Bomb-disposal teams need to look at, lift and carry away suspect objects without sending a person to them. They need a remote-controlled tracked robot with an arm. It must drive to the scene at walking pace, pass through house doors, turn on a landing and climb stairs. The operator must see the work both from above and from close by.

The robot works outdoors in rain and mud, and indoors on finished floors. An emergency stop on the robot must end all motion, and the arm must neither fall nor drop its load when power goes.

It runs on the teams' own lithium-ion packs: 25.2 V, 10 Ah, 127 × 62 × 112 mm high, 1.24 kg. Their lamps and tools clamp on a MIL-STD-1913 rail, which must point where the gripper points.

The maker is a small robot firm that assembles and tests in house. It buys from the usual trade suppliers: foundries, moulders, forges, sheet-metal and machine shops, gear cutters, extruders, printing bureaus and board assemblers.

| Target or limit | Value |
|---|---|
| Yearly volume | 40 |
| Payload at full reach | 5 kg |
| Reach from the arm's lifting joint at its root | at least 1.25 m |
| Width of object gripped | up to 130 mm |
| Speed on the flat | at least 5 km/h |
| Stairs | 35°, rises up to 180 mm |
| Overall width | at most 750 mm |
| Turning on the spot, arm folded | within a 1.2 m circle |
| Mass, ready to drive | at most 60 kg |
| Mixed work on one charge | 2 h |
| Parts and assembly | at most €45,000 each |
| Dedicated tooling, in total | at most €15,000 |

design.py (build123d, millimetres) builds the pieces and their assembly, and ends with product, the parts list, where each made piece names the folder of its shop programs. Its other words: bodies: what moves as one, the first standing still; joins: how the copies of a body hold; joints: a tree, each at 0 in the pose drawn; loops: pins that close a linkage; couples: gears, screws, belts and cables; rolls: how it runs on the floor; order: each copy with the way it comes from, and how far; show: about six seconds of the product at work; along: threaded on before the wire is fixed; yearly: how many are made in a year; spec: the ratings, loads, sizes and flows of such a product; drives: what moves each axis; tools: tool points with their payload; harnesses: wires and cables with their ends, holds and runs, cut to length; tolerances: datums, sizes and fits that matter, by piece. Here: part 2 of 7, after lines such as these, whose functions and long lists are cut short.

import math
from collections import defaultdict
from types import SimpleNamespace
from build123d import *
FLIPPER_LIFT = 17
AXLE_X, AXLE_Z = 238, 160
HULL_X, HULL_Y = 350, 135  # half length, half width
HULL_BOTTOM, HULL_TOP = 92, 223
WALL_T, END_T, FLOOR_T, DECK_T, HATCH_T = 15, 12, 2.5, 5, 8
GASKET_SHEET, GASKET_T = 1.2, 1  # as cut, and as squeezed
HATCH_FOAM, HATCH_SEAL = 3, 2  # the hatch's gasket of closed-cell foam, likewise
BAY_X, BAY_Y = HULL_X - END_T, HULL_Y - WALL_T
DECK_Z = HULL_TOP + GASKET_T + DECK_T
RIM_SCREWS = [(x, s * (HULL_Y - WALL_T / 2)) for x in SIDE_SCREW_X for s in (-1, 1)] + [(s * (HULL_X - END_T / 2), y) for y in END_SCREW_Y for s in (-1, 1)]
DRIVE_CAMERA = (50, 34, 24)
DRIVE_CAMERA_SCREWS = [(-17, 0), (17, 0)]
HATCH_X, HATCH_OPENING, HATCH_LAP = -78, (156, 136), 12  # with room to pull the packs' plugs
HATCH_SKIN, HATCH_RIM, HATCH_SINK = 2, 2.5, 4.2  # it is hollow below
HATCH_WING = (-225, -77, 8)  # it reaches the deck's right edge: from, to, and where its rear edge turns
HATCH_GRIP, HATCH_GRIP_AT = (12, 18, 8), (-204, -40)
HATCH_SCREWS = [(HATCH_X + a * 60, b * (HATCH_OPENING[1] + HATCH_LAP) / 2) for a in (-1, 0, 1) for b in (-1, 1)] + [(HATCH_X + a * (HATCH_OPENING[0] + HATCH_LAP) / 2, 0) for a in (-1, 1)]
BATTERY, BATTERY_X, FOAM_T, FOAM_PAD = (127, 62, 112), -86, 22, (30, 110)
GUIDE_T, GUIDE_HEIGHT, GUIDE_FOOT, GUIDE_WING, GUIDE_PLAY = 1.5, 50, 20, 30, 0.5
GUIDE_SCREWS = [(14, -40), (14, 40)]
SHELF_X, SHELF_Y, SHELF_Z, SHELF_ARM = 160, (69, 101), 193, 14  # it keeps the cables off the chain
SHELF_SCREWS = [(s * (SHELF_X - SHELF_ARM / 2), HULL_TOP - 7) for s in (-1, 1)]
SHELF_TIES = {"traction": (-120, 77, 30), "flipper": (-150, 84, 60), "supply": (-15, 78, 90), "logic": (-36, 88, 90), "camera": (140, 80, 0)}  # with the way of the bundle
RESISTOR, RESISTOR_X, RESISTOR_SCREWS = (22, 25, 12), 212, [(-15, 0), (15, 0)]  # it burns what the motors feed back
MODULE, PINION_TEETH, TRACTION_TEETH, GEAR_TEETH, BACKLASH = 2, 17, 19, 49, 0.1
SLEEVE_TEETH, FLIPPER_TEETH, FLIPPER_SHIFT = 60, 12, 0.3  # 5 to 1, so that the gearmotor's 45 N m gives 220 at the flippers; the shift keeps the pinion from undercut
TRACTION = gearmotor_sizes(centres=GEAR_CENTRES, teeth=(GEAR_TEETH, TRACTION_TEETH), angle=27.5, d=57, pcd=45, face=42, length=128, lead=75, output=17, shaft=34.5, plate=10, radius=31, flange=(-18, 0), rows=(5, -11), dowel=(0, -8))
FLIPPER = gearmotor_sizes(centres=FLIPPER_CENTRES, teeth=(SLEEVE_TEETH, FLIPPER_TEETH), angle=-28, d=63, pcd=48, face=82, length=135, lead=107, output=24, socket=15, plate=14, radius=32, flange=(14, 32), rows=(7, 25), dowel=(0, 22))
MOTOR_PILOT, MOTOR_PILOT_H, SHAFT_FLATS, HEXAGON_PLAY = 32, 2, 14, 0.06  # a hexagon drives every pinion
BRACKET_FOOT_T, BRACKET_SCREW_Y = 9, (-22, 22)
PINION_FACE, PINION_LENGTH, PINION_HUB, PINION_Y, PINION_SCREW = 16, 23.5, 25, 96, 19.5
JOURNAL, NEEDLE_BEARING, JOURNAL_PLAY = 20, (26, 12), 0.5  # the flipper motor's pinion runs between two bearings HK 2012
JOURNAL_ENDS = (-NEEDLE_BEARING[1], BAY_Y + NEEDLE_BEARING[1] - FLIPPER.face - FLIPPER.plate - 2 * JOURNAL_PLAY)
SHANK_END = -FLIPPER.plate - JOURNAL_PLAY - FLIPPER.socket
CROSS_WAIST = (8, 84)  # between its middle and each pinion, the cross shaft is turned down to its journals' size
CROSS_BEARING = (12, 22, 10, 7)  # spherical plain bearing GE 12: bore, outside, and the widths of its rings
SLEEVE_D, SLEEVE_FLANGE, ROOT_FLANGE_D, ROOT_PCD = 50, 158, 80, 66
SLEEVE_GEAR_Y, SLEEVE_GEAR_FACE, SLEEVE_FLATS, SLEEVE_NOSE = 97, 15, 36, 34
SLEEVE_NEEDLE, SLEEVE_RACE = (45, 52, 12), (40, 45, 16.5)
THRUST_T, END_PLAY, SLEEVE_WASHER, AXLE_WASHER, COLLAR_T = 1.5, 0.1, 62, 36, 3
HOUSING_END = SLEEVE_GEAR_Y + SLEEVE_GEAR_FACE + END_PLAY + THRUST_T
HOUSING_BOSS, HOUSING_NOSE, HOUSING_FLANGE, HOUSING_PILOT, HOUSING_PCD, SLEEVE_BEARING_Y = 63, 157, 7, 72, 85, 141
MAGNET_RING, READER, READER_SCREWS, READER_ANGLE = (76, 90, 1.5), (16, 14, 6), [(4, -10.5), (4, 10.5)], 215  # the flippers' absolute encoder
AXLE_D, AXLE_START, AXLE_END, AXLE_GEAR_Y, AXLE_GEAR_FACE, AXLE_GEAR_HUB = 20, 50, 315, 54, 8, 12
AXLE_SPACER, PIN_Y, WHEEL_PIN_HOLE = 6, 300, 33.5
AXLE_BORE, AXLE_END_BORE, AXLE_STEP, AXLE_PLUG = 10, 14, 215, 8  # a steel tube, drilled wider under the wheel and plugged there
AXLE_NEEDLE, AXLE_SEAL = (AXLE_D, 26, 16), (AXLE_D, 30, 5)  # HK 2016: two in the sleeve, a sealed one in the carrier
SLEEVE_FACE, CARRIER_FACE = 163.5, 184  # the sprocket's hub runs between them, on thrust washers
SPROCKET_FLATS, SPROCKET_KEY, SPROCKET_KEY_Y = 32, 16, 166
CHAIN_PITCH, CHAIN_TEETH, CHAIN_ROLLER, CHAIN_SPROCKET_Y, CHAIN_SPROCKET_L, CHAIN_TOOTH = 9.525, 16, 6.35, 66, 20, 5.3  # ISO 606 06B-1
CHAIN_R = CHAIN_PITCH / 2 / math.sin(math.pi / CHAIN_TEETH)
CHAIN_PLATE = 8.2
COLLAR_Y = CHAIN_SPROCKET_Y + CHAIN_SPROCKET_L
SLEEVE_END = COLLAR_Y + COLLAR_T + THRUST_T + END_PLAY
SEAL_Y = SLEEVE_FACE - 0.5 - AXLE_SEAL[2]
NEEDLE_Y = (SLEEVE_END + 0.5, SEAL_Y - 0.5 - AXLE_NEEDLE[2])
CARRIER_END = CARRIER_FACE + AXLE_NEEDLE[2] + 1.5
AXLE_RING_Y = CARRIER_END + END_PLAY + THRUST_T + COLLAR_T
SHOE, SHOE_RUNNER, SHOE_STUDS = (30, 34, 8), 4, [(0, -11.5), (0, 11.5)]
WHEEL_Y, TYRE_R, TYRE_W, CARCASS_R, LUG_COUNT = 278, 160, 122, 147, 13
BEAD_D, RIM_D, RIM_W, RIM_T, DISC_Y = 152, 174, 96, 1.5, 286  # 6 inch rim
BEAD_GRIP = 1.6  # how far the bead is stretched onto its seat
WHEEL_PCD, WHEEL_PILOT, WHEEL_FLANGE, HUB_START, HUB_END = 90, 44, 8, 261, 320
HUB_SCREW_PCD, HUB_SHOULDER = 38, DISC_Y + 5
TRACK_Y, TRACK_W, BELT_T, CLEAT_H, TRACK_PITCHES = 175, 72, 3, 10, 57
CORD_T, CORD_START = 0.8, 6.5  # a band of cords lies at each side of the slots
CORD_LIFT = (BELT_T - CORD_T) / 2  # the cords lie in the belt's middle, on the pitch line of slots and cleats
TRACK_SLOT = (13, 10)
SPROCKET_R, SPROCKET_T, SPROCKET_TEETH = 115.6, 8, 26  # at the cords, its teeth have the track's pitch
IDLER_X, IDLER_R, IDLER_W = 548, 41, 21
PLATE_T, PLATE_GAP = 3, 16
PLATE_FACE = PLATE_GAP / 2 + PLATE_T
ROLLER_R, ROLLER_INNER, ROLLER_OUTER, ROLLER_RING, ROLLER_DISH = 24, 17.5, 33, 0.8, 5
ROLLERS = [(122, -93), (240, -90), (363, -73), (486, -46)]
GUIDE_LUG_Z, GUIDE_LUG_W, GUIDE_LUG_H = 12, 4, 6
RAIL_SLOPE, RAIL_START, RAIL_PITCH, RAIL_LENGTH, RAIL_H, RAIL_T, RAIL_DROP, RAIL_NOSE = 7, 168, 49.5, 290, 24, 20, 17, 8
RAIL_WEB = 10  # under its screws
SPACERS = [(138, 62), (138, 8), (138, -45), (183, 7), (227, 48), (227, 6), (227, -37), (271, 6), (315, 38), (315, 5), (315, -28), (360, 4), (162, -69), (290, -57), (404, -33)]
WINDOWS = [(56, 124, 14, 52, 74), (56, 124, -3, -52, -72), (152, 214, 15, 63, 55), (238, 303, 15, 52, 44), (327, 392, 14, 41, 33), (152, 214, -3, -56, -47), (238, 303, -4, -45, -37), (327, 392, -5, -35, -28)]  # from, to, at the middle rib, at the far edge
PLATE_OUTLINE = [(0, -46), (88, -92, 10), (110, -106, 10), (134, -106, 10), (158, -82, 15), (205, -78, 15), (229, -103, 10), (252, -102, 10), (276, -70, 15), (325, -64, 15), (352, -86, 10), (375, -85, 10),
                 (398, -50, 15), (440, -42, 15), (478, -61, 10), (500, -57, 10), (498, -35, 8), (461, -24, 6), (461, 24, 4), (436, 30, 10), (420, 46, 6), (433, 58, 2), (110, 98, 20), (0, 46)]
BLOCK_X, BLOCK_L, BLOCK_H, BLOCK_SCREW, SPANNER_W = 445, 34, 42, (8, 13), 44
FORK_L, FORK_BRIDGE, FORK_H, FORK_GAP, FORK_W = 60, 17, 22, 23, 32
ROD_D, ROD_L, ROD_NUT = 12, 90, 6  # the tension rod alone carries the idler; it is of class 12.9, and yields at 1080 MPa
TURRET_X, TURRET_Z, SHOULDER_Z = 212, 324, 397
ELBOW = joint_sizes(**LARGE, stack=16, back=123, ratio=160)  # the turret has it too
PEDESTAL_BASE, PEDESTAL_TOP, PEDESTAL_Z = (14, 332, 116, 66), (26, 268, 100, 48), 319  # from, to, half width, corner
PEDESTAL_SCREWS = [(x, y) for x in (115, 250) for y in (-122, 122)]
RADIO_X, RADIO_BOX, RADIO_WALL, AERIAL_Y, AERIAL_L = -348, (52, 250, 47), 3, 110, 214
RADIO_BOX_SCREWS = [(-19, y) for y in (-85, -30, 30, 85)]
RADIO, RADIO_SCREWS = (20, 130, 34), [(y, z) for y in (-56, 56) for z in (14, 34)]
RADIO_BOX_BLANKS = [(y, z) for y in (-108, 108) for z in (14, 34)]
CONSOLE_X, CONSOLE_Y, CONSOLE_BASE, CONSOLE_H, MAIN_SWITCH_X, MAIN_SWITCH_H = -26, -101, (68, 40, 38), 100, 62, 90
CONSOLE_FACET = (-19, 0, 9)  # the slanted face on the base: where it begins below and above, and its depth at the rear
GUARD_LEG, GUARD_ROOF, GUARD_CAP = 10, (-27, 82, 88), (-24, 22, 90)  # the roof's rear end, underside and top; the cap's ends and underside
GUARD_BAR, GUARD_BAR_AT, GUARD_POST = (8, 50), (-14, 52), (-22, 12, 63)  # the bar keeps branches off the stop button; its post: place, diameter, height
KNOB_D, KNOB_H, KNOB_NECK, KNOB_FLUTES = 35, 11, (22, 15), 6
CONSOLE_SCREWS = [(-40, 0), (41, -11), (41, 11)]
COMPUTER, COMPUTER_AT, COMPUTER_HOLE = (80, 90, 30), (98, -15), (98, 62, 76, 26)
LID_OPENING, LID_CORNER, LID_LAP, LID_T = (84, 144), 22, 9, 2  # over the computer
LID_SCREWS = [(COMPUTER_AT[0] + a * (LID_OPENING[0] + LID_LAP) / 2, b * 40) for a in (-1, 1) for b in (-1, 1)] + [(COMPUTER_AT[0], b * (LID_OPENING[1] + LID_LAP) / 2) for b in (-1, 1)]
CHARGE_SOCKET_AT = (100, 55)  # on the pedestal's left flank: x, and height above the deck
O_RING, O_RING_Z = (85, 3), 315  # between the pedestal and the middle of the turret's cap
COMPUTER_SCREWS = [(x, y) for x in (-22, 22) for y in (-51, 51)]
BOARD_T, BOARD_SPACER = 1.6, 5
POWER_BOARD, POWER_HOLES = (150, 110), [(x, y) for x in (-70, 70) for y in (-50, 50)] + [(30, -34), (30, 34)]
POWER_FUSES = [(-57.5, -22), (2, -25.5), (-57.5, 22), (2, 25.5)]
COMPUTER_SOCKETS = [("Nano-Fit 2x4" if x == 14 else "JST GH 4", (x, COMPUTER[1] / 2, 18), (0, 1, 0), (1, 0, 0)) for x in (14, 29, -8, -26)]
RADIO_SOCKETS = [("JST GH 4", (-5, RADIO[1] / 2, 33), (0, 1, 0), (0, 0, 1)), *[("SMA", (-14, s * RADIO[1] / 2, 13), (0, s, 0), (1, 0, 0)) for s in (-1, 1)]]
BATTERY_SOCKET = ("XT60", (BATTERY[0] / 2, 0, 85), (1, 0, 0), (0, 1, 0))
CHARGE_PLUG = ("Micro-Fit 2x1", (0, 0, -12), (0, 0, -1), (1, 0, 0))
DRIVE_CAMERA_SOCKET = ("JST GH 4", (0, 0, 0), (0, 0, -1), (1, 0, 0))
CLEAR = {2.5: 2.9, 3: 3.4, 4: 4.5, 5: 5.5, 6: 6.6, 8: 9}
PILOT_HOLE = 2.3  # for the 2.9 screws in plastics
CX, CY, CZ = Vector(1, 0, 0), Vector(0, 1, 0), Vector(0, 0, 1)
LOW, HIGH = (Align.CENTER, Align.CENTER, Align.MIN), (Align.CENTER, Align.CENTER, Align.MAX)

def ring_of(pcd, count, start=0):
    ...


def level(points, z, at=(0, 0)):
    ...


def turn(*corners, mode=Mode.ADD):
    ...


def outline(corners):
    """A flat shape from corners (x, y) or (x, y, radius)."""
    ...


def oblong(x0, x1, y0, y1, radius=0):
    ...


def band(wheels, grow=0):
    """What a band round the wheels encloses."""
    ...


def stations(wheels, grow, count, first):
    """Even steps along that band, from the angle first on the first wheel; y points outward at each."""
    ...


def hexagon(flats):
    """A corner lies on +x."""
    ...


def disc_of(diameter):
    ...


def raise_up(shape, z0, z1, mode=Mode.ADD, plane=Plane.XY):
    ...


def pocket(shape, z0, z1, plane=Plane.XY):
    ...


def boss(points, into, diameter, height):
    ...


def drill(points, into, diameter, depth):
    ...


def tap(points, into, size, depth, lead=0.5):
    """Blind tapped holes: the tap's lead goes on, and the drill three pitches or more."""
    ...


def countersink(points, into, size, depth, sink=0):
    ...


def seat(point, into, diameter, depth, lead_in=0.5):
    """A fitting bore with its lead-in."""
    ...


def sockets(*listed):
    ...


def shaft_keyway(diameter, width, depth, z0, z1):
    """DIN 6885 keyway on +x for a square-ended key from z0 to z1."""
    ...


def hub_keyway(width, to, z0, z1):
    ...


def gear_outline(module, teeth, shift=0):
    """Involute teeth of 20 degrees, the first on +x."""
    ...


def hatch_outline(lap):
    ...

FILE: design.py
def make_deck_gasket():
    with BuildPart() as gasket:
        raise_up(oblong(-HULL_X, HULL_X, -HULL_Y, HULL_Y, 4), 0, GASKET_SHEET)
        pocket(oblong(-BAY_X, BAY_X, -BAY_Y, BAY_Y, 2), 0, GASKET_SHEET)
        drill(level(RIM_SCREWS, 0), CZ, CLEAR[5], GASKET_SHEET)
    return gasket.part


def make_hatch():
    """The bright lid over the packs. A wing carries it out to the deck's edge, where a hand lifts it."""
    (length, width), (rear, front, knee), rim = HATCH_OPENING, HATCH_WING, HATCH_RIM
    x0, x1, y, hollow = HATCH_X - length / 2 - HATCH_LAP, HATCH_X + length / 2 + HATCH_LAP, width / 2 + HATCH_LAP, HATCH_T - HATCH_SKIN
    with BuildPart() as hatch:
        raise_up(outline([(rear, -HULL_Y, 9), (front, -HULL_Y, 9), (front, -y, 6.5), (x1, -y, 16), (x1, y, 16), (x0 - 6, y, 16), (rear, knee, 16)]), 0, HATCH_T)
        raise_up(Pos(HATCH_GRIP_AT) * oblong(-HATCH_GRIP[0] / 2, HATCH_GRIP[0] / 2, -HATCH_GRIP[1] / 2, HATCH_GRIP[1] / 2, 3), HATCH_T, HATCH_T + HATCH_GRIP[2])
        pocket(oblong(x0 + HATCH_LAP, x1 - HATCH_LAP, -width / 2, width / 2, 6.5), 0, hollow)
        pocket(oblong(rear + rim, front - rim, rim - HULL_Y, -y, 6.5), 0, hollow)
        pocket(outline([(rear + rim, rim - y, 6.5), (x0, rim - y, 6.5), (x0, y + 2, 6.5), (rear + rim, knee - 1, 13.5)]), 0, hollow)
        drill(level(HATCH_SCREWS, 0), CZ, CLEAR[4], HATCH_T)
        drill(level(HATCH_SCREWS, HATCH_T), -CZ, 8, HATCH_SINK)
    return hatch.part


def make_hatch_gasket():
    with BuildPart() as gasket:
        raise_up(hatch_outline(HATCH_LAP), 0, HATCH_FOAM)
        pocket(hatch_outline(0), 0, HATCH_FOAM)
        drill(level(HATCH_SCREWS, 0), CZ, CLEAR[4], HATCH_FOAM)
    return gasket.part


def make_battery_pad():
    """Two lie under the packs and two over them. The foam is soft, 10 kPa at 30%, so that 70 N shuts the hatch."""
    length, width = FOAM_PAD
    with BuildPart() as pad:
        raise_up(oblong(-length / 2, length / 2, -width / 2, width / 2, 8), 0, FOAM_T)
    return pad.part


GUIDE_HALF = BATTERY[1] + 2 * GUIDE_PLAY


def make_battery_guide():
    """A web on x = 0 that takes the packs' ends, a wing at each side and a foot."""
    t, wide = GUIDE_T, GUIDE_HALF + GUIDE_T
    with BuildPart() as guide:
        raise_up(outline([(-GUIDE_WING, -wide), (t, -wide, 2 * t), (t, wide, 2 * t), (-GUIDE_WING, wide), (-GUIDE_WING, GUIDE_HALF), (0, GUIDE_HALF, t), (0, -GUIDE_HALF, t), (-GUIDE_WING, -GUIDE_HALF)]), 8, GUIDE_HEIGHT)
        raise_up(outline([(0, 8), (0, 0, 2 * t), (GUIDE_FOOT, 0), (GUIDE_FOOT, t), (t, t, t), (t, 8)]), -52, 52, plane=Plane.XZ)
        drill(level(GUIDE_SCREWS, 0), CZ, CLEAR[3], t)
    return guide.part


def shelf_plan():
    """With two slots for each cable tie."""
    inner, outer = SHELF_Y
    side = [(SHELF_X, inner, 3), (SHELF_X, BAY_Y - 2 * GUIDE_T), (SHELF_X - SHELF_ARM, BAY_Y - 2 * GUIDE_T), (SHELF_X - SHELF_ARM, outer, 3)]
    with BuildSketch() as plan:
        add(outline(side + [(-c[0], *c[1:]) for c in reversed(side)]))
        with Locations(*[Location((x, y), angle) * Pos(0, side * 3.5) for x, y, angle in SHELF_TIES.values() for side in (-1, 1)]):
            SlotOverall(6, 2.2, mode=Mode.SUBTRACT)
    return plan.face()


def make_cable_shelf():
    """As it lies on the left side."""
    t, top = GUIDE_T, HULL_TOP - 1
    with BuildPart() as shelf:
        raise_up(shelf_plan(), SHELF_Z, SHELF_Z + t)
        tab = outline([(BAY_Y - 2 * t, SHELF_Z), (BAY_Y, SHELF_Z, 2 * t), (BAY_Y, top), (BAY_Y - t, top), (BAY_Y - t, SHELF_Z + t, t), (BAY_Y - 2 * t, SHELF_Z + t)])
        for x, z in SHELF_SCREWS:
            raise_up(tab, x - SHELF_ARM / 2, x + SHELF_ARM / 2, plane=Plane.YZ)
            drill([(x, BAY_Y, z)], -CY, CLEAR[4], t)
    return shelf.part


def motor_bracket(m, bore):
    """An angle: two rows of screws take the pinion's moment, a dowel its tooth force."""
    with BuildPart() as bracket:
        raise_up(outline([(-m.radius, -m.radius, m.radius), (m.foot, -m.radius), (m.foot, m.radius), (-m.radius, m.radius, m.radius)]), 0, m.plate)
        raise_up(oblong(m.foot - BRACKET_FOOT_T, m.foot, -m.radius, m.radius), *m.flange)
        seat((0, 0, m.plate), -CZ, bore, m.plate)
        drill([(0, 0, 0)], CZ, MOTOR_PILOT, MOTOR_PILOT_H)
        countersink(level(ring_of(m.pcd, 4, 45), m.plate), -CZ, 5, m.plate)
        tap([(m.foot, y, m.rows[0]) for y in BRACKET_SCREW_Y], -CX, 6, 10)
        drill([(m.foot, y, m.rows[1]) for y in BRACKET_SCREW_Y], -CX, 6, BRACKET_FOOT_T)
        drill([(m.foot, *m.dowel)], -CX, 5.98, BRACKET_FOOT_T)
    return bracket.part


def make_motor_bracket():
    return motor_bracket(TRACTION, MOTOR_PILOT)


def make_flipper_bracket():
    """One stepped bore centres the motor and holds the pinion's inner bearing."""
    return motor_bracket(FLIPPER, NEEDLE_BEARING[0])


def gearmotor_case(m):
    with BuildPart() as case:
        turn((0, -m.length), (m.d, -m.length, 2), (m.d, 22 - m.length), (m.d - 2, 22 - m.length), (m.d - 2, 24 - m.length), (m.d, 24 - m.length), (m.d, -50), (m.d - 2, -50), (m.d - 2, -48), (m.d, -48),
             (m.d, 0, 1), (MOTOR_PILOT - 0.05, 0), (MOTOR_PILOT - 0.05, MOTOR_PILOT_H - 0.2, 0.5), (m.output + 0.1, MOTOR_PILOT_H - 0.2), (m.output + 0.1, -20), (0, -20))
        drill(level(ring_of(m.pcd, 4, 45), 0), -CZ, 5, 10)
    return case.part


def gearmotor_shaft(m):
    """The traction motor's ends in a hexagon, the flipper motor's in a hexagon socket."""
    with BuildPart() as shaft:
        turn((0, -19.9), (m.output, -19.9), (m.output, MOTOR_PILOT_H - 0.5), (0, MOTOR_PILOT_H - 0.5))
        if m is FLIPPER:
            pocket(hexagon(SHAFT_FLATS + HEXAGON_PLAY), -m.socket, MOTOR_PILOT_H)
        else:
            raise_up(hexagon(SHAFT_FLATS), MOTOR_PILOT_H - 0.5, m.shaft)
    return shaft.part


def hexagon_pinion(teeth):
    """Case-hardened; its teeth begin at z = 0, and a set screw holds it on its hexagon."""
    with BuildPart() as gear:
        raise_up(gear_outline(MODULE, teeth), 0, PINION_FACE)
        turn((0, 0), (PINION_HUB, 0, 0.5), (PINION_HUB, PINION_LENGTH, 0.5), (0, PINION_LENGTH))
        pocket(hexagon(SHAFT_FLATS + HEXAGON_PLAY), 0, PINION_LENGTH)
        seat((0, 0, 0), CZ, SHAFT_FLATS, 2, 1.5)
        drill([(0, PINION_HUB / 2, PINION_SCREW)], -CY, 4, PINION_HUB / 2)
    return gear.part


def make_pinion():
    """Two sit on each cross shaft."""
    return hexagon_pinion(PINION_TEETH)


def make_traction_pinion():
    return hexagon_pinion(TRACTION_TEETH)


def pinion_shaft(journal):
    start, end = JOURNAL_ENDS
    with BuildPart() as gear:
        raise_up(gear_outline(MODULE, FLIPPER_TEETH, FLIPPER_SHIFT), 0, PINION_FACE)
        turn((0, start), (journal, start, 0.5), (journal, end, 0.5), (0, end))
        raise_up(hexagon(SHAFT_FLATS), SHANK_END, start)
    return gear.part


def make_flipper_pinion():
    """Solid and case-hardened. The needles run on its two ground journals, so that its shank, set in the gearmotor's socket with retaining compound, carries only torque."""
    return pinion_shaft(JOURNAL)


def make_sleeve_gear():
    """Case-hardened."""
    with BuildPart() as gear:
        raise_up(gear_outline(MODULE, SLEEVE_TEETH), 0, SLEEVE_GEAR_FACE)
        pocket(hexagon(SLEEVE_FLATS + HEXAGON_PLAY), 0, SLEEVE_GEAR_FACE)
        pocket(disc_of(107) - disc_of(48), 0, SLEEVE_GEAR_FACE - 2.5)
        drill(level(ring_of(78, 8, 22.5), 0), CZ, 24, SLEEVE_GEAR_FACE)
    return gear.part


def make_axle_gear():
    """Case-hardened."""
    with BuildPart() as gear:
        raise_up(gear_outline(MODULE, GEAR_TEETH), 0, AXLE_GEAR_FACE)
        drill([(0, 0, AXLE_GEAR_FACE)], -CZ, 85, AXLE_GEAR_FACE - 2.5)
        boss([(0, 0, 0)], CZ, 32, AXLE_GEAR_HUB)
        seat((0, 0, AXLE_GEAR_HUB), -CZ, AXLE_D + 0.04, AXLE_GEAR_HUB)
        hub_keyway(6, 12.8, 0, AXLE_GEAR_HUB)
        drill(level(ring_of(60, 6, 30), 0), CZ, 22, AXLE_GEAR_FACE)
    return gear.part


def make_cross_shaft():
    bore, length = CROSS_BEARING[0], BAY_Y + CROSS_BEARING[2]
    with BuildPart() as shaft:
        for start, end in ((-BAY_Y, -CROSS_WAIST[1]), (-CROSS_WAIST[0], CROSS_WAIST[0]), (CROSS_WAIST[1], BAY_Y)):
            raise_up(hexagon(SHAFT_FLATS), start, end)
        turn((0, -length), (bore, -length, 0.5), (bore, length, 0.5), (0, length))
    return shaft.part


def make_magnet_reader():
    """It reads the flipper's angle off the ring on the sleeve gear, also after a power cut. Its foot lies on z = 0."""
    length, width, height = READER
    with BuildPart() as reader:
        raise_up(oblong(-length / 2, length / 2, -width / 2, width / 2, 1), 0, height)
        raise_up(oblong(0, length / 2, -width, width, 1), 0, 2)
        drill(level(READER_SCREWS, 0), CZ, CLEAR[3], 2)
    return reader.part


def make_hub_housing():
    """A needle bearing beside the gear, a bearing 6810 and a seal 55 x 68 x 8."""
    flange, bore, seat_end = HULL_Y + HOUSING_FLANGE, SLEEVE_NEEDLE[1], HOUSING_END + SLEEVE_NEEDLE[2] + 0.5
    with BuildPart() as housing:
        turn((bore, HOUSING_END, 0.5), (HOUSING_BOSS, HOUSING_END, 0.5), (HOUSING_BOSS, BAY_Y), (HOUSING_PILOT - 0.04, BAY_Y, 0.8), (HOUSING_PILOT - 0.04, HULL_Y), (96, HULL_Y, 0.5), (96, flange, 0.5), (75, flange),
             (75, HOUSING_NOSE, 0.8), (68, HOUSING_NOSE, 0.5), (68, HOUSING_NOSE - 8), (64.98, HOUSING_NOSE - 8, 0.4), (64.98, SLEEVE_BEARING_Y), (61, SLEEVE_BEARING_Y), (61, seat_end), (bore, seat_end))
        drill(level(ring_of(HOUSING_PCD, 6), HULL_Y), CZ, CLEAR[5], HOUSING_FLANGE)
    return housing.part


ROOT_DOWELS = ring_of(ROOT_PCD, 6, 30)


def make_flipper_sleeve():
    """It takes the gear's torque on a hexagon and passes it to the flipper by six dowels. The wheel axle runs through it in two needle bearings, behind a lip seal and a sunk thrust washer."""
    plate, shoulder, gear_end, groove = TRACK_Y - PLATE_FACE, SLEEVE_BEARING_Y + 7, SLEEVE_GEAR_Y + SLEEVE_GEAR_FACE, SLEEVE_NOSE - 1.7
    race, race_end, cup, cup_end = SLEEVE_RACE[0], gear_end + SLEEVE_RACE[2], AXLE_NEEDLE[1], NEEDLE_Y[0] + AXLE_NEEDLE[2]
    with BuildPart() as sleeve:
        turn((cup, SLEEVE_END, 0.5), (SLEEVE_NOSE, SLEEVE_END, 0.5), (SLEEVE_NOSE, SLEEVE_GEAR_Y - 1.7), (groove, SLEEVE_GEAR_Y - 1.7), (groove, SLEEVE_GEAR_Y), (race, SLEEVE_GEAR_Y, 1), (race, race_end), (race + 3, race_end), (race + 3, SLEEVE_BEARING_Y - 1),
             (SLEEVE_D, SLEEVE_BEARING_Y - 1, 0.8), (SLEEVE_D, shoulder), (55, shoulder, 0.5), (55, SLEEVE_FLANGE), (ROOT_FLANGE_D, SLEEVE_FLANGE, 0.5), (ROOT_FLANGE_D, plate, 0.5), (SLEEVE_D, plate), (SLEEVE_D, plate + 2.5, 0.5),
             (41, plate + 2.5, 0.5), (41, SLEEVE_FACE), (AXLE_SEAL[1], SLEEVE_FACE, 0.5), (AXLE_SEAL[1], SEAL_Y), (cup, SEAL_Y, 0.5), (cup, NEEDLE_Y[1]), (cup - 1, NEEDLE_Y[1]), (cup - 1, cup_end), (cup, cup_end))
        pocket(disc_of(race + 4) - hexagon(SLEEVE_FLATS), SLEEVE_GEAR_Y, gear_end)
        drill(level(ring_of(ROOT_PCD, 6), SLEEVE_FLANGE), CZ, 5, plate - SLEEVE_FLANGE)
        drill(level(ROOT_DOWELS, SLEEVE_FLANGE), CZ, 5.98, plate - SLEEVE_FLANGE)
    return sleeve.part


HUB_ENDS = (SLEEVE_FACE + THRUST_T + END_PLAY, CARRIER_FACE - THRUST_T - END_PLAY)


def make_sprocket_hub():
    """It runs between two thrust washers, and holds the track sprocket on a hexagon between a shoulder and a retaining ring."""
    (start, end), low, high = HUB_ENDS, TRACK_Y - SPROCKET_T / 2, TRACK_Y + SPROCKET_T / 2
    groove = SPROCKET_FLATS - 1.7
    with BuildPart() as hub:
        turn((AXLE_D + 0.03, start, 0.5), (40, start, 0.5), (40, low), (37.5, low), (37.5, high, 1), (groove, high), (groove, high + 1.7), (SPROCKET_FLATS - 0.2, high + 1.7), (SPROCKET_FLATS - 0.2, end, 0.3), (AXLE_D + 0.03, end))
        pocket(disc_of(40) - hexagon(SPROCKET_FLATS), low, high)
        hub_keyway(6, 12.8, start, end)
    return hub.part


def make_wheel_axle():
    """Quenched and tempered, and induction-hardened and ground where needles and seals run. A skid turn bends it by 115 MPa."""
    groove = lambda z: [(AXLE_D, z), (19, z), (19, z + 1.3), (AXLE_D, z + 1.3)]
    with BuildPart() as axle:
        turn((AXLE_BORE, AXLE_START, 0.4), (AXLE_D, AXLE_START, 0.8), *groove(AXLE_GEAR_Y - 1.3), *groove(AXLE_RING_Y), (AXLE_D, AXLE_END, 1), (AXLE_END_BORE, AXLE_END, 0.4), (AXLE_END_BORE, AXLE_STEP), (AXLE_BORE, AXLE_STEP - 0.7))
        shaft_keyway(AXLE_D, 6, 3.5, AXLE_START - 2, COLLAR_Y - 1)  # open at the end, so that the keys slide in last
        shaft_keyway(AXLE_D, 6, 3.5, SPROCKET_KEY_Y, SPROCKET_KEY_Y + SPROCKET_KEY)
        drill([(0, AXLE_D, PIN_Y)], -CY, 8.1, 2 * AXLE_D)
    return axle.part


def make_thrust_collar():
    """Hard-anodised; a thrust washer runs on it."""
    with BuildPart() as collar:
        turn((AXLE_D + 0.1, 0), (AXLE_WASHER, 0, 0.3), (AXLE_WASHER, COLLAR_T, 0.3), (AXLE_D + 0.1, COLLAR_T))
    return collar.part


def make_axle_spacer():
    with BuildPart() as spacer:
        turn((AXLE_D + 0.1, 0), (24, 0), (24, AXLE_SPACER), (AXLE_D + 0.1, AXLE_SPACER))
    return spacer.part


def make_chain_sprocket():
    with BuildPart() as sprocket:
        with BuildSketch(Plane.XY.offset(CHAIN_SPROCKET_L - CHAIN_TOOTH)):
            Circle(CHAIN_R + 1.8)
            with PolarLocations(CHAIN_R + 2, CHAIN_TEETH):
                SlotCenterToCenter(4, CHAIN_ROLLER + 0.3, mode=Mode.SUBTRACT)
        extrude(amount=CHAIN_TOOTH)
        Cylinder(18, CHAIN_SPROCKET_L, align=LOW)
        drill([(0, 0, 0)], CZ, AXLE_D, CHAIN_SPROCKET_L)
        hub_keyway(6, 12.8, 0, CHAIN_SPROCKET_L)
    return sprocket.part


def make_chain():
    wheels, links = [(-AXLE_X, 0, CHAIN_R), (AXLE_X, 0, CHAIN_R)], CHAIN_TEETH + 2 * round(2 * AXLE_X / CHAIN_PITCH)
    with BuildPart() as chain:
        for z in (-5.4, 2.9):
            raise_up(band(wheels, CHAIN_PLATE / 2) - band(wheels, -CHAIN_PLATE / 2), z, z + 2.5)
        with Locations(*stations(wheels, 0, links, 90)):
            Cylinder(CHAIN_ROLLER / 2, 5.8)
    return chain.part


def make_chain_shoe():
    """It rides on the chain's lower run, z = 0; its nuts set it lower as the chain wears."""
    length, width, height = SHOE
    with BuildPart() as shoe:
        raise_up(oblong(-length / 2, length / 2, -width / 2, width / 2), SHOE_RUNNER, SHOE_RUNNER + height)
        with BuildSketch(Plane.XZ):
            with BuildLine():
                runner = ThreePointArc((-length / 2, SHOE_RUNNER), (0, 0), (length / 2, SHOE_RUNNER))
                Line(runner @ 1, runner @ 0)
            make_face()
        extrude(amount=6, both=True)
        drill(level(SHOE_STUDS, SHOE_RUNNER), CZ, CLEAR[5], height)
    return shoe.part


def make_brake_resistor():
    """Package SOT-227; the floor cools it."""
    width, length, height = RESISTOR
    with BuildPart() as case:
        raise_up(oblong(-width / 2, width / 2, -length / 2, length / 2), 0, height)
        for x, y in RESISTOR_SCREWS:
            raise_up(oblong(x - 4, x + 4, y - 5, y + 5), 0, 2)
        drill(level(RESISTOR_SCREWS, 0), CZ, CLEAR[3], 2)
    return case.part


# ================================================================ wheel
def make_tyre():
    """13 x 5.00-6 with chevron lugs; the axis is z."""
    bead, half = BEAD_D / 2 - BEAD_GRIP, RIM_W / 2
    side = [(bead, half), (RIM_D / 2 + 1, half, 0.5), (RIM_D / 2 + 5, half + 7, 6), (120, TYRE_W / 2 + 1, 40), (CARCASS_R - 5, half + 1, 16)]
    tread = [(112, -20), (TYRE_R + 4, -20), (TYRE_R + 1, 20), (TYRE_R - 9, TYRE_W / 2 - 7), (138, TYRE_W / 2 - 1.5), (112, TYRE_W / 2 - 6)]
    room = [(bead - 2, half - 7), (RIM_D / 2 + 4, half - 4, 10), (120, TYRE_W / 2 - 5, 24), (CARCASS_R - 11, half - 4, 12)]
    whole = lambda points, crown: Plane.XZ * outline([*points, (crown, 0, 65), *[(c[0], -c[1], *c[2:]) for c in reversed(points)]])
    with BuildPart() as lug:
        with BuildSketch(Plane.YZ.offset(122)):
            Polygon((-41, 92), (-41, 42), (22, -19), (40, 0), align=None)
        extrude(amount=40, taper=13)
        with Locations(Rot(0, 0, 180)):
            Cylinder(TYRE_R, 2 * TYRE_W, mode=Mode.INTERSECT)
        raise_up(outline(tread), -80, 80, Mode.INTERSECT, Plane.XZ.rotated((0, 0, -8)))
    with BuildPart() as tyre:
        revolve(whole(side, CARCASS_R + 0.5), Axis.Z)
        with PolarLocations(0, LUG_COUNT):
            add([lug.part, Rot(0, 0, 180 / LUG_COUNT) * lug.part.mirror(Plane.XY)])
        revolve(whole(room, CARCASS_R - 6), Axis.Z, mode=Mode.SUBTRACT)
    return tyre.part


def make_rim():
    """Pressed steel; z = 0 is the wheel's middle, +z its outer side."""
    half, t, disc = RIM_W / 2, RIM_T, DISC_Y - WHEEL_Y
    outside = [(RIM_D, half + 4), (RIM_D, half), (BEAD_D, half), (BEAD_D, half - 16), (134, half - 22), (128, disc + 6), (114, disc)]
    inside = [(114 - 2 * t, disc + t), (128 - 2 * t, disc + 7), (134 - 2 * t, half - 21), (BEAD_D - 2 * t, half - 15), (BEAD_D - 2 * t, half + t, 2), (RIM_D - 2 * t, half + t, 1), (RIM_D - 2 * t, half + 4)]
    other = lambda points: [(c[0], -c[1], *c[2:]) for c in reversed(points)]
    with BuildPart() as rim:
        turn(*outside, *other(outside), *other(inside), (114 - 2 * t, disc - 2), (WHEEL_PILOT + 0.2, disc - 2), (WHEEL_PILOT + 0.2, disc), (114 - 2 * t, disc), *inside)
        drill(level(ring_of(WHEEL_PCD, 4, 45), disc), -CZ, CLEAR[8], 2)
    return rim.part


VALVE_AT = Pos(64, 0, DISC_Y - WHEEL_Y + 11) * Rot(0, -62, 0)


def make_valve():
    with BuildPart() as valve:
        turn((0, 0.9), (10, 0.9), (7, 10), (7, 20), (8.5, 20), (8.5, 29, 1), (0, 29))
    return valve.part


def make_wheel_hub():
    face = DISC_Y - 2
    with BuildPart() as hub:
        turn((AXLE_D + 0.05, HUB_START, 1), (32, HUB_START, 1), (32, face - WHEEL_FLANGE), (106, face - WHEEL_FLANGE, 0.5), (106, face, 0.5), (WHEEL_PILOT, face), (WHEEL_PILOT, HUB_SHOULDER, 0.3), (32, HUB_SHOULDER), (32, HUB_END - 8), (28, HUB_END - 3), (18, HUB_END), (0, HUB_END),
             (0, AXLE_END + 1), (AXLE_D + 0.05, AXLE_END + 1))
        drill(level(ring_of(WHEEL_PCD, 4, 45), face), -CZ, 8, WHEEL_FLANGE)
        drill(level(ring_of(108, 4), face), -CZ, 56, WHEEL_FLANGE)  # the flange is a cross
        tap(level(ring_of(HUB_SCREW_PCD, 4, 45), HUB_SHOULDER), -CZ, 3, 6.5)
        drill([(0, AXLE_D, PIN_Y)], -CY, 8.1, 2 * AXLE_D)
    return hub.part


def make_wheel_pin():
    """Along z, its head on z = 0. It is pulled to take the wheel off for stairs."""
    with BuildPart() as pin:
        turn((0, -38), (8, -38, 1), (8, 0), (14, 0), (14, 3, 0.8), (0, 3))
        drill([(0, 4, -WHEEL_PIN_HOLE)], -CY, 2.2, 8)
    return pin.part


def make_pin_ring():
    with BuildPart() as ring:
        with Locations(Location((0, 0, -WHEEL_PIN_HOLE - 9.6), (0, 90, 0))):
            Torus(10, 0.6)
    return ring.part


# ================================================================ flipper
RAIL_FRAME = Rot(0, 0, -RAIL_SLOPE) * Pos(RAIL_START + 2 * RAIL_PITCH, SPROCKET_R)  # the middle of the rail's top, which is a tangent of the sprocket
RAIL_HOLES = [(k * RAIL_PITCH, -RAIL_DROP) for k in range(-2, 3)]
RAIL_SPACERS = [tuple((RAIL_FRAME * Pos(*p)).position)[:2] for p in RAIL_HOLES]
BLOCK_HOLES = [(a * BLOCK_SCREW[0], b * BLOCK_SCREW[1]) for a in (-1, 1) for b in (-1, 1)]
TRACK_WHEELS = [(0, 0, SPROCKET_R), *[(x, y, ROLLER_R) for x, y in ROLLERS], (IDLER_X, 0, IDLER_R), (*tuple((RAIL_FRAME * Pos(RAIL_LENGTH / 2 - 20, -60)).position)[:2], 60)]
SLOT_STATIONS, CLEAT_STATIONS = (stations(TRACK_WHEELS, BELT_T / 2, 2 * TRACK_PITCHES, 180 - FLIPPER_LIFT)[k::2] for k in (0, 1))
GUIDE_LUG = [(-5, -0.5), (-2, -BELT_T / 2 - GUIDE_LUG_H), (2, -BELT_T / 2 - GUIDE_LUG_H), (5, -0.5)]


def make_flipper_plate():
    with BuildPart() as plate:
        with BuildSketch():
            add(outline(PLATE_OUTLINE))
            Circle(PLATE_OUTLINE[-1][1])
            Circle(SLEEVE_D / 2 + 0.15, mode=Mode.SUBTRACT)
            for x0, x1, rib, y0, y1 in WINDOWS:
                add(outline([(x0, rib, 5), (x1, rib, 5), (x1, y1, 5), (x0, y0, 5)]), mode=Mode.SUBTRACT)
            block = BLOCK_X - BLOCK_L / 2
            add([oblong(block - 24, block, -13, 13, 4), oblong(block - 9, block + 1, -SPANNER_W / 2, SPANNER_W / 2, 3)], mode=Mode.SUBTRACT)  # for the lock nut, which bears on the block alone, and its spanner
            with Locations(*ROLLERS):
                Circle(6.1, mode=Mode.SUBTRACT)
            with Locations(*SPACERS, *RAIL_SPACERS, *ring_of(ROOT_PCD, 6), *[(BLOCK_X + x, y) for x, y in BLOCK_HOLES]):
                Circle(CLEAR[5] / 2, mode=Mode.SUBTRACT)
        extrude(amount=PLATE_T)
        drill(level(ROOT_DOWELS, 0), CZ, 6.05, PLATE_T)
    return plate.part

def make_bearing_carrier():
    """It holds the outer plate on the axle in a sealed needle bearing, which takes the couple of a side load on the flipper."""
    plate, cup = TRACK_Y + PLATE_FACE, AXLE_NEEDLE[1]
    with BuildPart() as carrier:
        turn((cup - 4, CARRIER_FACE), (SLEEVE_D, CARRIER_FACE, 0.5), (SLEEVE_D, plate), (ROOT_FLANGE_D - 4, plate, 0.5), (ROOT_FLANGE_D - 4, plate + 5, 0.5), (AXLE_WASHER + 4, plate + 5), (AXLE_WASHER, plate + 8), (AXLE_WASHER, CARRIER_END, 0.5),
             (cup, CARRIER_END, 0.5), (cup, CARRIER_FACE + 1), (cup - 4, CARRIER_FACE + 1))
        drill(level(ring_of(ROOT_PCD, 3), plate), CZ, 5, 5)
    return carrier.part


def make_track_sprocket():
    side = [(-1, 5), (BELT_T, 4.8), (2 * BELT_T, 2.5)]  # square where it meets the belt, with a tip that finds the slot
    tooth = [(x, -y) for x, y in side] + side[::-1]
    with BuildPart() as sprocket:
        with BuildSketch():
            Circle(SPROCKET_R)
            with PolarLocations(SPROCKET_R, SPROCKET_TEETH):
                Polygon(*tooth, align=None)
            with PolarLocations(0, 6, 30):
                add(outline([(25, -9.5, 6), (95.5, -50.5, 7), (110, 0, 90), (95.5, 50.5, 7), (25, 9.5, 6)]), mode=Mode.SUBTRACT)
        extrude(amount=SPROCKET_T)
        pocket(hexagon(SPROCKET_FLATS + HEXAGON_PLAY), 0, SPROCKET_T)
    return sprocket.part


CORD_Z = (-TRACK_W / 2, CORD_START)


def make_cord_band():
    """Endless, of wound aramid cord: a track's two bands stretch 0.1% at the drive's peak pull"""
    with BuildPart() as cords:
        raise_up(band(TRACK_WHEELS, CORD_LIFT + CORD_T) - band(TRACK_WHEELS, CORD_LIFT), 0, TRACK_W / 2 - CORD_START)
    return cords.part


def make_track():
    """Moulded round its cord bands: a slot for each sprocket tooth, a cleat between two slots, and guide lugs in two staggered rows.
    Thirteen teeth lie in mesh, as in a timing belt; they press the slots' ends by 0.8 MPa at the rated pull and 1.6 at the peak."""
    cords = make_cord_band()
    back, half = BELT_T / 2, TRACK_W / 2
    with BuildPart() as cleat:
        raise_up(outline([(-4, 0.5), (4, 0.5), (1.5, back + CLEAT_H), (-1.5, back + CLEAT_H)]), -half, half)
        raise_up(outline([(-1, -half), (back + CLEAT_H - 2.5, -half), (back + CLEAT_H, -half / 2), (back + CLEAT_H, half / 2), (back + CLEAT_H - 2.5, half), (-1, half)]), -6, 6, Mode.INTERSECT, Plane.YZ)
    with BuildPart() as lug:
        raise_up(outline(GUIDE_LUG), GUIDE_LUG_Z, GUIDE_LUG_Z + GUIDE_LUG_W)
    with BuildPart() as track:
        raise_up(band(TRACK_WHEELS, BELT_T) - band(TRACK_WHEELS), -half, half)
        with Locations(*SLOT_STATIONS):
            Box(TRACK_SLOT[0], BELT_T + 3, TRACK_SLOT[1], mode=Mode.SUBTRACT)
            add(lug.part.mirror(Plane.XY))
        with Locations(*CLEAT_STATIONS):
            add(cleat.part)
            add(lug.part)
        with Locations(*[(0, 0, z) for z in CORD_Z]):
            add(cords, mode=Mode.SUBTRACT)
    return track.part


def rail_body(thickness):
    """y = 0 is the face that the track slides on, z = 0 lies on the plate."""
    half = RAIL_LENGTH / 2
    with BuildPart() as rail:
        raise_up(outline([(-half, -RAIL_NOSE, 2), (-half + 22, -RAIL_H, 6), (half - 22, -RAIL_H, 6), (half, -RAIL_NOSE, 2), (half, -3.6), (half - 20, 0, 60), (-half + 20, 0, 60), (-half, -3.6)]), 0, thickness)
        pocket(oblong(-half - 1, half + 1, -GUIDE_LUG_H - 2, 1), 0, ROLLER_INNER - PLATE_FACE)  # the guide lugs pass here
        drill(level(RAIL_HOLES, 0), CZ, CLEAR[5], thickness)
    return rail.part


def make_slide_rail():
    with BuildPart() as rail:
        add(rail_body(RAIL_T))
        for x, y in RAIL_HOLES:
            pocket(oblong(x - 21, x + 21, -2 * RAIL_H, -5, 10), RAIL_WEB, RAIL_T)
    return rail.part


def make_inner_rail():
    """Smooth toward the hull, and hollow between its screws on the side of the plate."""
    with BuildPart() as rail:
        add(rail_body(RAIL_WEB))
        for x, y in RAIL_HOLES[1:]:
            pocket(oblong(x - RAIL_PITCH + 7, x - 7, 2.5 - RAIL_H, 1, 4.2), 0, ROLLER_INNER - PLATE_FACE)
    return rail.part


def make_roller():
    """A pair is pressed on each pin, 0.08 tight, between its head and a retaining ring."""
    hub = PLATE_FACE + 0.5
    with BuildPart() as roller:
        turn((7.92, hub, 0.5), (16, hub), (16, ROLLER_INNER), (2 * ROLLER_R, ROLLER_INNER, 1), (2 * ROLLER_R, ROLLER_OUTER, 1), (7.92, ROLLER_OUTER))
        with BuildSketch(Plane.XY.offset(ROLLER_OUTER)):
            Circle(ROLLER_R - 4)
            Circle(9, mode=Mode.SUBTRACT)
        extrude(amount=-ROLLER_DISH, mode=Mode.SUBTRACT)
        drill(level(ring_of(29, 8), ROLLER_OUTER), -CZ, 8, ROLLER_OUTER)
    return roller.part


def make_roller_pin():
    """Its head lies toward +z."""
    groove = -ROLLER_OUTER - ROLLER_RING - 0.1
    with BuildPart() as pin:
        turn((0, groove - 1.6), (8, groove - 1.6, 0.5), (8, groove), (7, groove), (7, -ROLLER_OUTER), (8, -ROLLER_OUTER), (8, ROLLER_OUTER), (12, ROLLER_OUTER), (12, ROLLER_OUTER + 2, 0.5), (0, ROLLER_OUTER + 2))
    return pin.part


def make_roller_bush():
    half = [(15, PLATE_GAP / 2), (12, PLATE_GAP / 2), (12, PLATE_FACE + 0.3, 0.4), (8.1, PLATE_FACE + 0.3, 0.4)]
    with BuildPart() as bush:
        turn(*[(c[0], -c[1], *c[2:]) for c in reversed(half)], *half)
    return bush.part


def make_idler():
    """Two bearings 6800 are pressed in, 0.02 tight."""
    half = [(2 * IDLER_R, IDLER_W / 2, 1), (18.98, IDLER_W / 2, 0.4), (18.98, IDLER_W / 2 - 5), (16.5, IDLER_W / 2 - 5)]
    with BuildPart() as idler:
        turn(*[(c[0], -c[1], *c[2:]) for c in reversed(half)], *half)
        with BuildSketch():
            with PolarLocations(0, 6):
                add(outline([(8, 0, 4.2), (33, -15.5, 4.2), (38.5, 0, 25), (33, 15.5, 4.2)]).moved(Pos(1, 0)))
            Circle(13, mode=Mode.SUBTRACT)
        extrude(amount=IDLER_W, both=True, mode=Mode.SUBTRACT)
    return idler.part


def make_idler_pin():
    half = [(12.5, IDLER_W / 2 - 5), (10, IDLER_W / 2 - 5), (10, FORK_GAP / 2, 0.4), (5, FORK_GAP / 2)]
    with BuildPart() as pin:
        turn(*[(c[0], -c[1], *c[2:]) for c in reversed(half)], *half)
    return pin.part


def make_idler_fork():
    half = FORK_H / 2
    with BuildPart() as fork:
        raise_up(outline([(-FORK_L, -half), (half, -half, half), (half, half, half), (-FORK_L, half)]), -FORK_W / 2, FORK_W / 2)
        pocket(oblong(FORK_BRIDGE - FORK_L, FORK_L, -FORK_GAP / 2, FORK_GAP / 2, 4.2), -half, half, Plane.XZ)
        drill([(0, 0, FORK_W / 2)], -CZ, CLEAR[5], FORK_W)
        drill([(-FORK_L, 0, 0)], CX, ROD_D, FORK_BRIDGE)
    return fork.part


def make_tension_block():
    with BuildPart() as block:
        raise_up(oblong(-BLOCK_L / 2, BLOCK_L / 2, -BLOCK_H / 2, BLOCK_H / 2, 3), -PLATE_GAP / 2, PLATE_GAP / 2)
        drill(level(BLOCK_HOLES, PLATE_GAP / 2), -CZ, 5, PLATE_GAP)
        drill([(-BLOCK_L / 2, 0, 0)], CX, ROD_D + 0.2, BLOCK_L)
    return block.part


# ================================================================ on the deck
def pedestal_plan(x0, x1, half, corner, inset=0):
    x0, x1, half, corner = x0 + inset, x1 - inset, half - inset, corner - 0.6 * inset
    side = [(x0, corner - half), (x0 + corner, -half), (x1 - corner, -half), (x1, corner - half)]
    return outline([(x, y, 6 - inset) for x, y in side + [(x, -y) for x, y in reversed(side)]])


def lid_outline(lap):
    x, length, width = COMPUTER_AT[0], LID_OPENING[0] / 2 + lap, LID_OPENING[1] / 2 + lap
    return oblong(x - length, x + length, -width, width, LID_CORNER + lap)


FLANK = Vector(0, PEDESTAL_TOP[2] - PEDESTAL_BASE[2], PEDESTAL_Z - DECK_Z)
CHARGE_FRAME = Location(Plane(Vector(CHARGE_SOCKET_AT[0], PEDESTAL_BASE[2], 0) + FLANK * (CHARGE_SOCKET_AT[1] / FLANK.Z), x_dir=CX, z_dir=FLANK.cross(CX)))
FLANK_T = 3 * FLANK.normalized().Z


def make_charge_socket():
    """Sealed, with a screw cap; its flange lies on z = 0, and the harness is plugged into its back."""
    with BuildPart() as socket:
        turn((0, -12), (16, -12, 0.5), (16, 0), (21, 0), (21, 3, 0.5), (16, 3), (16, 5), (19, 5), (19, 15, 1.5), (0, 15))
        sockets(CHARGE_PLUG)
    return socket.part


def make_pedestal():
    """The faceted cover round the turret drive and the computer. An O-ring seals it on the drive; a flush lid opens it over the computer."""
    height, groove = PEDESTAL_Z - DECK_Z, O_RING_Z - DECK_Z
    with BuildPart() as cover:
        loft([pedestal_plan(*PEDESTAL_BASE), Pos(0, 0, height) * pedestal_plan(*PEDESTAL_TOP)], ruled=True)
        for x, y in PEDESTAL_SCREWS:
            raise_up(oblong(x - 9, x + 9, y - 9, y + 9, 5), 0, 4)
        lower = [b + (t - b) * (height - 3) / height for b, t in zip(PEDESTAL_BASE, PEDESTAL_TOP)]
        loft([pedestal_plan(*PEDESTAL_BASE, 3), Pos(0, 0, height - 3) * pedestal_plan(*lower, 3)], ruled=True, mode=Mode.SUBTRACT)
        boss([(TURRET_X, 0, height)], -CZ, ELBOW.nose + 11, height - groove + 4.5)
        seat((TURRET_X, 0, groove - 4.5), CZ, ELBOW.nose + 0.6, height - groove + 4.5, 0.8)
        drill([(TURRET_X, 0, groove - 2)], CZ, ELBOW.nose + 1.6 * O_RING[1], 4)
        raise_up(lid_outline(LID_LAP + 2.5), height - 12, height - 1)
        pocket(lid_outline(0), height - 12, height)
        pocket(lid_outline(LID_LAP + 0.4), height - LID_T - GASKET_T, height)
        drill(level(LID_SCREWS, height), -CZ, PILOT_HOLE, 10.5)
        drill(level(PEDESTAL_SCREWS, 4), -CZ, CLEAR[4], 4)
        with Locations(CHARGE_FRAME):
            Cylinder(16.3 / 2, 10, mode=Mode.SUBTRACT)
    return cover.part


def make_service_lid():
    with BuildPart() as lid:
        raise_up(lid_outline(LID_LAP), 0, LID_T)
        drill(level(LID_SCREWS, 0), CZ, CLEAR[3], LID_T)
    return lid.part


def make_lid_gasket():
    with BuildPart() as gasket:
        raise_up(lid_outline(LID_LAP), 0, GASKET_SHEET)
        pocket(lid_outline(0), 0, GASKET_SHEET)
        drill(level(LID_SCREWS, 0), CZ, CLEAR[3], GASKET_SHEET)
    return gasket.part


def make_radio_box():
    length, width, height = RADIO_BOX
    x, y = length / 2 - RADIO_WALL, width / 2 - RADIO_WALL
    bumps = [c for bx, by in reversed(RADIO_BOX_SCREWS) for c in ((-x, by + 14, 6.5), (bx + 5, by + 5, 4), (bx + 5, by - 5, 4), (-x, by - 14, 6.5))]
    with BuildPart() as box:
        raise_up(oblong(-length / 2, length / 2, -width / 2, width / 2, 9), 0, height)
        pocket(outline([(-x, -y, 6.5), (x, -y, 6.5), (x, y, 6.5), (-x, y, 6.5), *bumps]), 0, height - RADIO_WALL)
        tap(level(RADIO_BOX_SCREWS, 0), CZ, 4, 9)
        drill([(0, s * AERIAL_Y, height) for s in (-1, 1)], -CZ, 12.2, RADIO_WALL)
        drill([(length / 2, y, z) for y, z in RADIO_SCREWS], -CX, CLEAR[3], RADIO_WALL)
        drill([(length / 2, y, z) for y, z in RADIO_BOX_BLANKS], -CX, 3, RADIO_WALL)
    return box.part


def make_radio():
    """Its face on x = 0 lies against the box's front wall."""
    with BuildPart() as radio:
        raise_up(oblong(-RADIO[0], 0, -RADIO[1] / 2, RADIO[1] / 2, 2), 7, 7 + RADIO[2])
        drill([(0, y, z) for y, z in RADIO_SCREWS], -CX, 3, 7)
        sockets(*RADIO_SOCKETS)
    return radio.part


def make_aerial():
    with BuildPart() as aerial:
        turn((0, -10), (12, -10, 0.5), (12, 0), (22, 0), (22, 10, 1), (15, 10), (15, 22), (20, 22, 1), (20, 46, 1), (17, 46), (17, 58, 1), (11, 58), (11, 125), (6, 145), (5.5, AERIAL_L - 10), (7, AERIAL_L - 8), (7, AERIAL_L, 2), (0, AERIAL_L))
    return aerial.part


def make_console():
    """The stop button stands on a faceted base, behind a bar and under a stepped roof on two braced legs; the main switch stands on a post. Both are 16 mm panel switches."""
    length, width, height = CONSOLE_BASE
    x, y = length / 2, width / 2
    (low, high, deep), (eaves, under, over), (cap0, cap1, cap_z), (post, post_d, post_h), (bar_y, bar_z) = CONSOLE_FACET, GUARD_ROOF, GUARD_CAP, GUARD_POST, GUARD_BAR_AT
    corner = Vector(high, -y, height)
    facet = Plane(corner, z_dir=(Vector(-x, deep - y, height) - corner).cross(Vector(low, -y, 0) - corner))
    with BuildPart() as console:
        raise_up(oblong(-x, x, -y, y, 2), 0, height)
        split(bisect_by=facet, keep=Keep.BOTTOM)
        raise_up(oblong(x - GUARD_LEG, x, -y, y, 2), height, under)
        pocket(outline([(-6, height + 6, 2), (y - 6, height + 6, 2), (y - 6, under - 14, 2)]), x - GUARD_LEG, x, Plane.YZ)
        pocket(outline([(-7, height + 15, 2), (y - 11, under - 5, 2), (-7, under - 5, 2)]), x - GUARD_LEG, x, Plane.YZ)
        raise_up(outline([(x - GUARD_LEG - 7, under), (x - GUARD_LEG, under - 14), (x - GUARD_LEG + 2, under - 14), (x - GUARD_LEG + 2, under)]), y - 4, y, plane=Plane.XZ)
        raise_up(oblong(eaves, x, -y, y, 2), under, over)
        raise_up(oblong(cap0 + 5, cap1 - 5, 5 - y, y - 5, 4), over, cap_z)
        loft([Pos(0, 0, z) * oblong(cap0 + inset, cap1 - inset, inset + 1 - y, y - 1 - inset, 8 - inset) for z, inset in ((cap_z, 0), (CONSOLE_H - 5, 0), (CONSOLE_H, 4))], ruled=True)
        with Locations((post, bar_y + 2)):
            Cylinder(post_d / 2, post_h - 4, align=LOW)
            with Locations((0, 0, bar_z - 7)):
                Box(post_d - 2, post_d + 4, 14, align=LOW)
        boss([(post, bar_y + 2, post_h - 4)], CZ, post_d - 3, 4)
        raise_up(oblong(-x - 12, MAIN_SWITCH_X, -y + 4, y - 4, 5), 0, 4)
        raise_up(oblong(0, MAIN_SWITCH_X, -6.5, 6.5), 0, 14)
        boss([(MAIN_SWITCH_X, 0, 0)], CZ, 26, MAIN_SWITCH_H)
        pocket(oblong(-15, x - 4, -15, y - 3, 6), 0, height - 5)
        pocket(oblong(0, MAIN_SWITCH_X, -4.5, 4.5), 0, 11)
        drill([(MAIN_SWITCH_X, 0, 0)], CZ, 21, MAIN_SWITCH_H - 5)
        drill([(0, 0, height), (MAIN_SWITCH_X, 0, MAIN_SWITCH_H)], -CZ, 16.3, 7)
        drill([(x - 4, bar_y, bar_z)], -CX, GUARD_BAR[0] + 0.2, length)
        drill(level(CONSOLE_SCREWS, 4), -CZ, CLEAR[4], 4)
    return console.part


def make_stop_button():
    """Its thread is M16 x 1."""
    with BuildPart() as switch:
        turn((0, -10), (16, -10, 0.5), (16, 0), (18, 0), (18, 4), (17, 4), (17, 20), (30, 20, 1), (30, 32, 2.5), (0, 32))
    return switch.part


def make_main_switch():
    """The bright body under the knob; its thread is M16 x 1."""
    diameter, height = KNOB_NECK
    with BuildPart() as switch:
        turn((0, -10), (16, -10, 0.5), (16, 0), (diameter, 0), (diameter, height - 5, 0.8), (diameter - 5, height - 5), (diameter - 5, height), (0, height))
    return switch.part


def make_switch_knob():
    with BuildPart() as knob:
        turn((0, 0), (KNOB_D, 0, 3), (KNOB_D, KNOB_H, 1.5), (0, KNOB_H))
        drill(level(ring_of(KNOB_D + 8, KNOB_FLUTES), 0), CZ, 13, KNOB_H)
    return knob.part


def make_contact_block():
    """Two poles; it is screwed on a switch's head from under the panel."""
    with BuildPart() as block:
        turn((0, -20), (20, -20, 1), (20, -5), (16, -5), (16, -11), (0, -11))
    return block.part


def make_computer():
    """Video encoder, network switch and controller in a finned case."""
    length, width, height = COMPUTER
    with BuildPart() as case:
        raise_up(oblong(-length / 2, length / 2, -width / 2, width / 2, 3), 0, height)
        for x, y in COMPUTER_SCREWS:
            raise_up(oblong(x - 6, x + 6, y - 7, y + 7, 2), 0, 3)
        with Locations((0, 0, height)), GridLocations(9, 0, 8, 1):
            Box(5, width, 6, align=HIGH, mode=Mode.SUBTRACT)
        drill(level(COMPUTER_SCREWS, 3), -CZ, CLEAR[4], 3)
        sockets(*COMPUTER_SOCKETS)
    return case.part


def make_battery():
    """It is lifted out by the webbing strap on its top."""
    length, width, height = BATTERY
    strap = lambda inset: outline([(inset - 27, height - 1), (27 - inset, height - 1), (20 - inset, height + 13 - inset, 6 - inset), (inset - 20, height + 13 - inset, 6 - inset)])
    with BuildPart() as pack:
        Box(length, width, height, align=LOW)
        fillet(pack.edges(), 3)
        raise_up(strap(0) - strap(1), -10, 10, plane=Plane.YZ)
        sockets(BATTERY_SOCKET)
    return pack.part


def make_drive_camera():
    """Its back lies on z = 0; lens in the middle, a lamp at each side."""
    width, height, depth = DRIVE_CAMERA
    with BuildPart() as camera:
        raise_up(oblong(-width / 2, width / 2, -height / 2, height / 2, 6), 0, depth)
        drill([(0, 0, depth)], -CZ, 18, 3)
        drill(level(DRIVE_CAMERA_SCREWS, depth), -CZ, 9, 2)
        drill(level(DRIVE_CAMERA_SCREWS, 0), CZ, 4, 8)
        sockets(DRIVE_CAMERA_SOCKET)
    return camera.part


def bare_board(size, holes, pegs=(), peg=3):
    with BuildPart() as board:
        raise_up(oblong(-size[0] / 2, size[0] / 2, -size[1] / 2, size[1] / 2, 2), 0, BOARD_T)
        drill(level(holes, 0), CZ, 3.2, BOARD_T)
        if pegs:
            drill(level(pegs, 0), CZ, peg, BOARD_T)
    return board.part


def make_power_board():
    return bare_board(POWER_BOARD, POWER_HOLES, POWER_FUSES, 2.4)
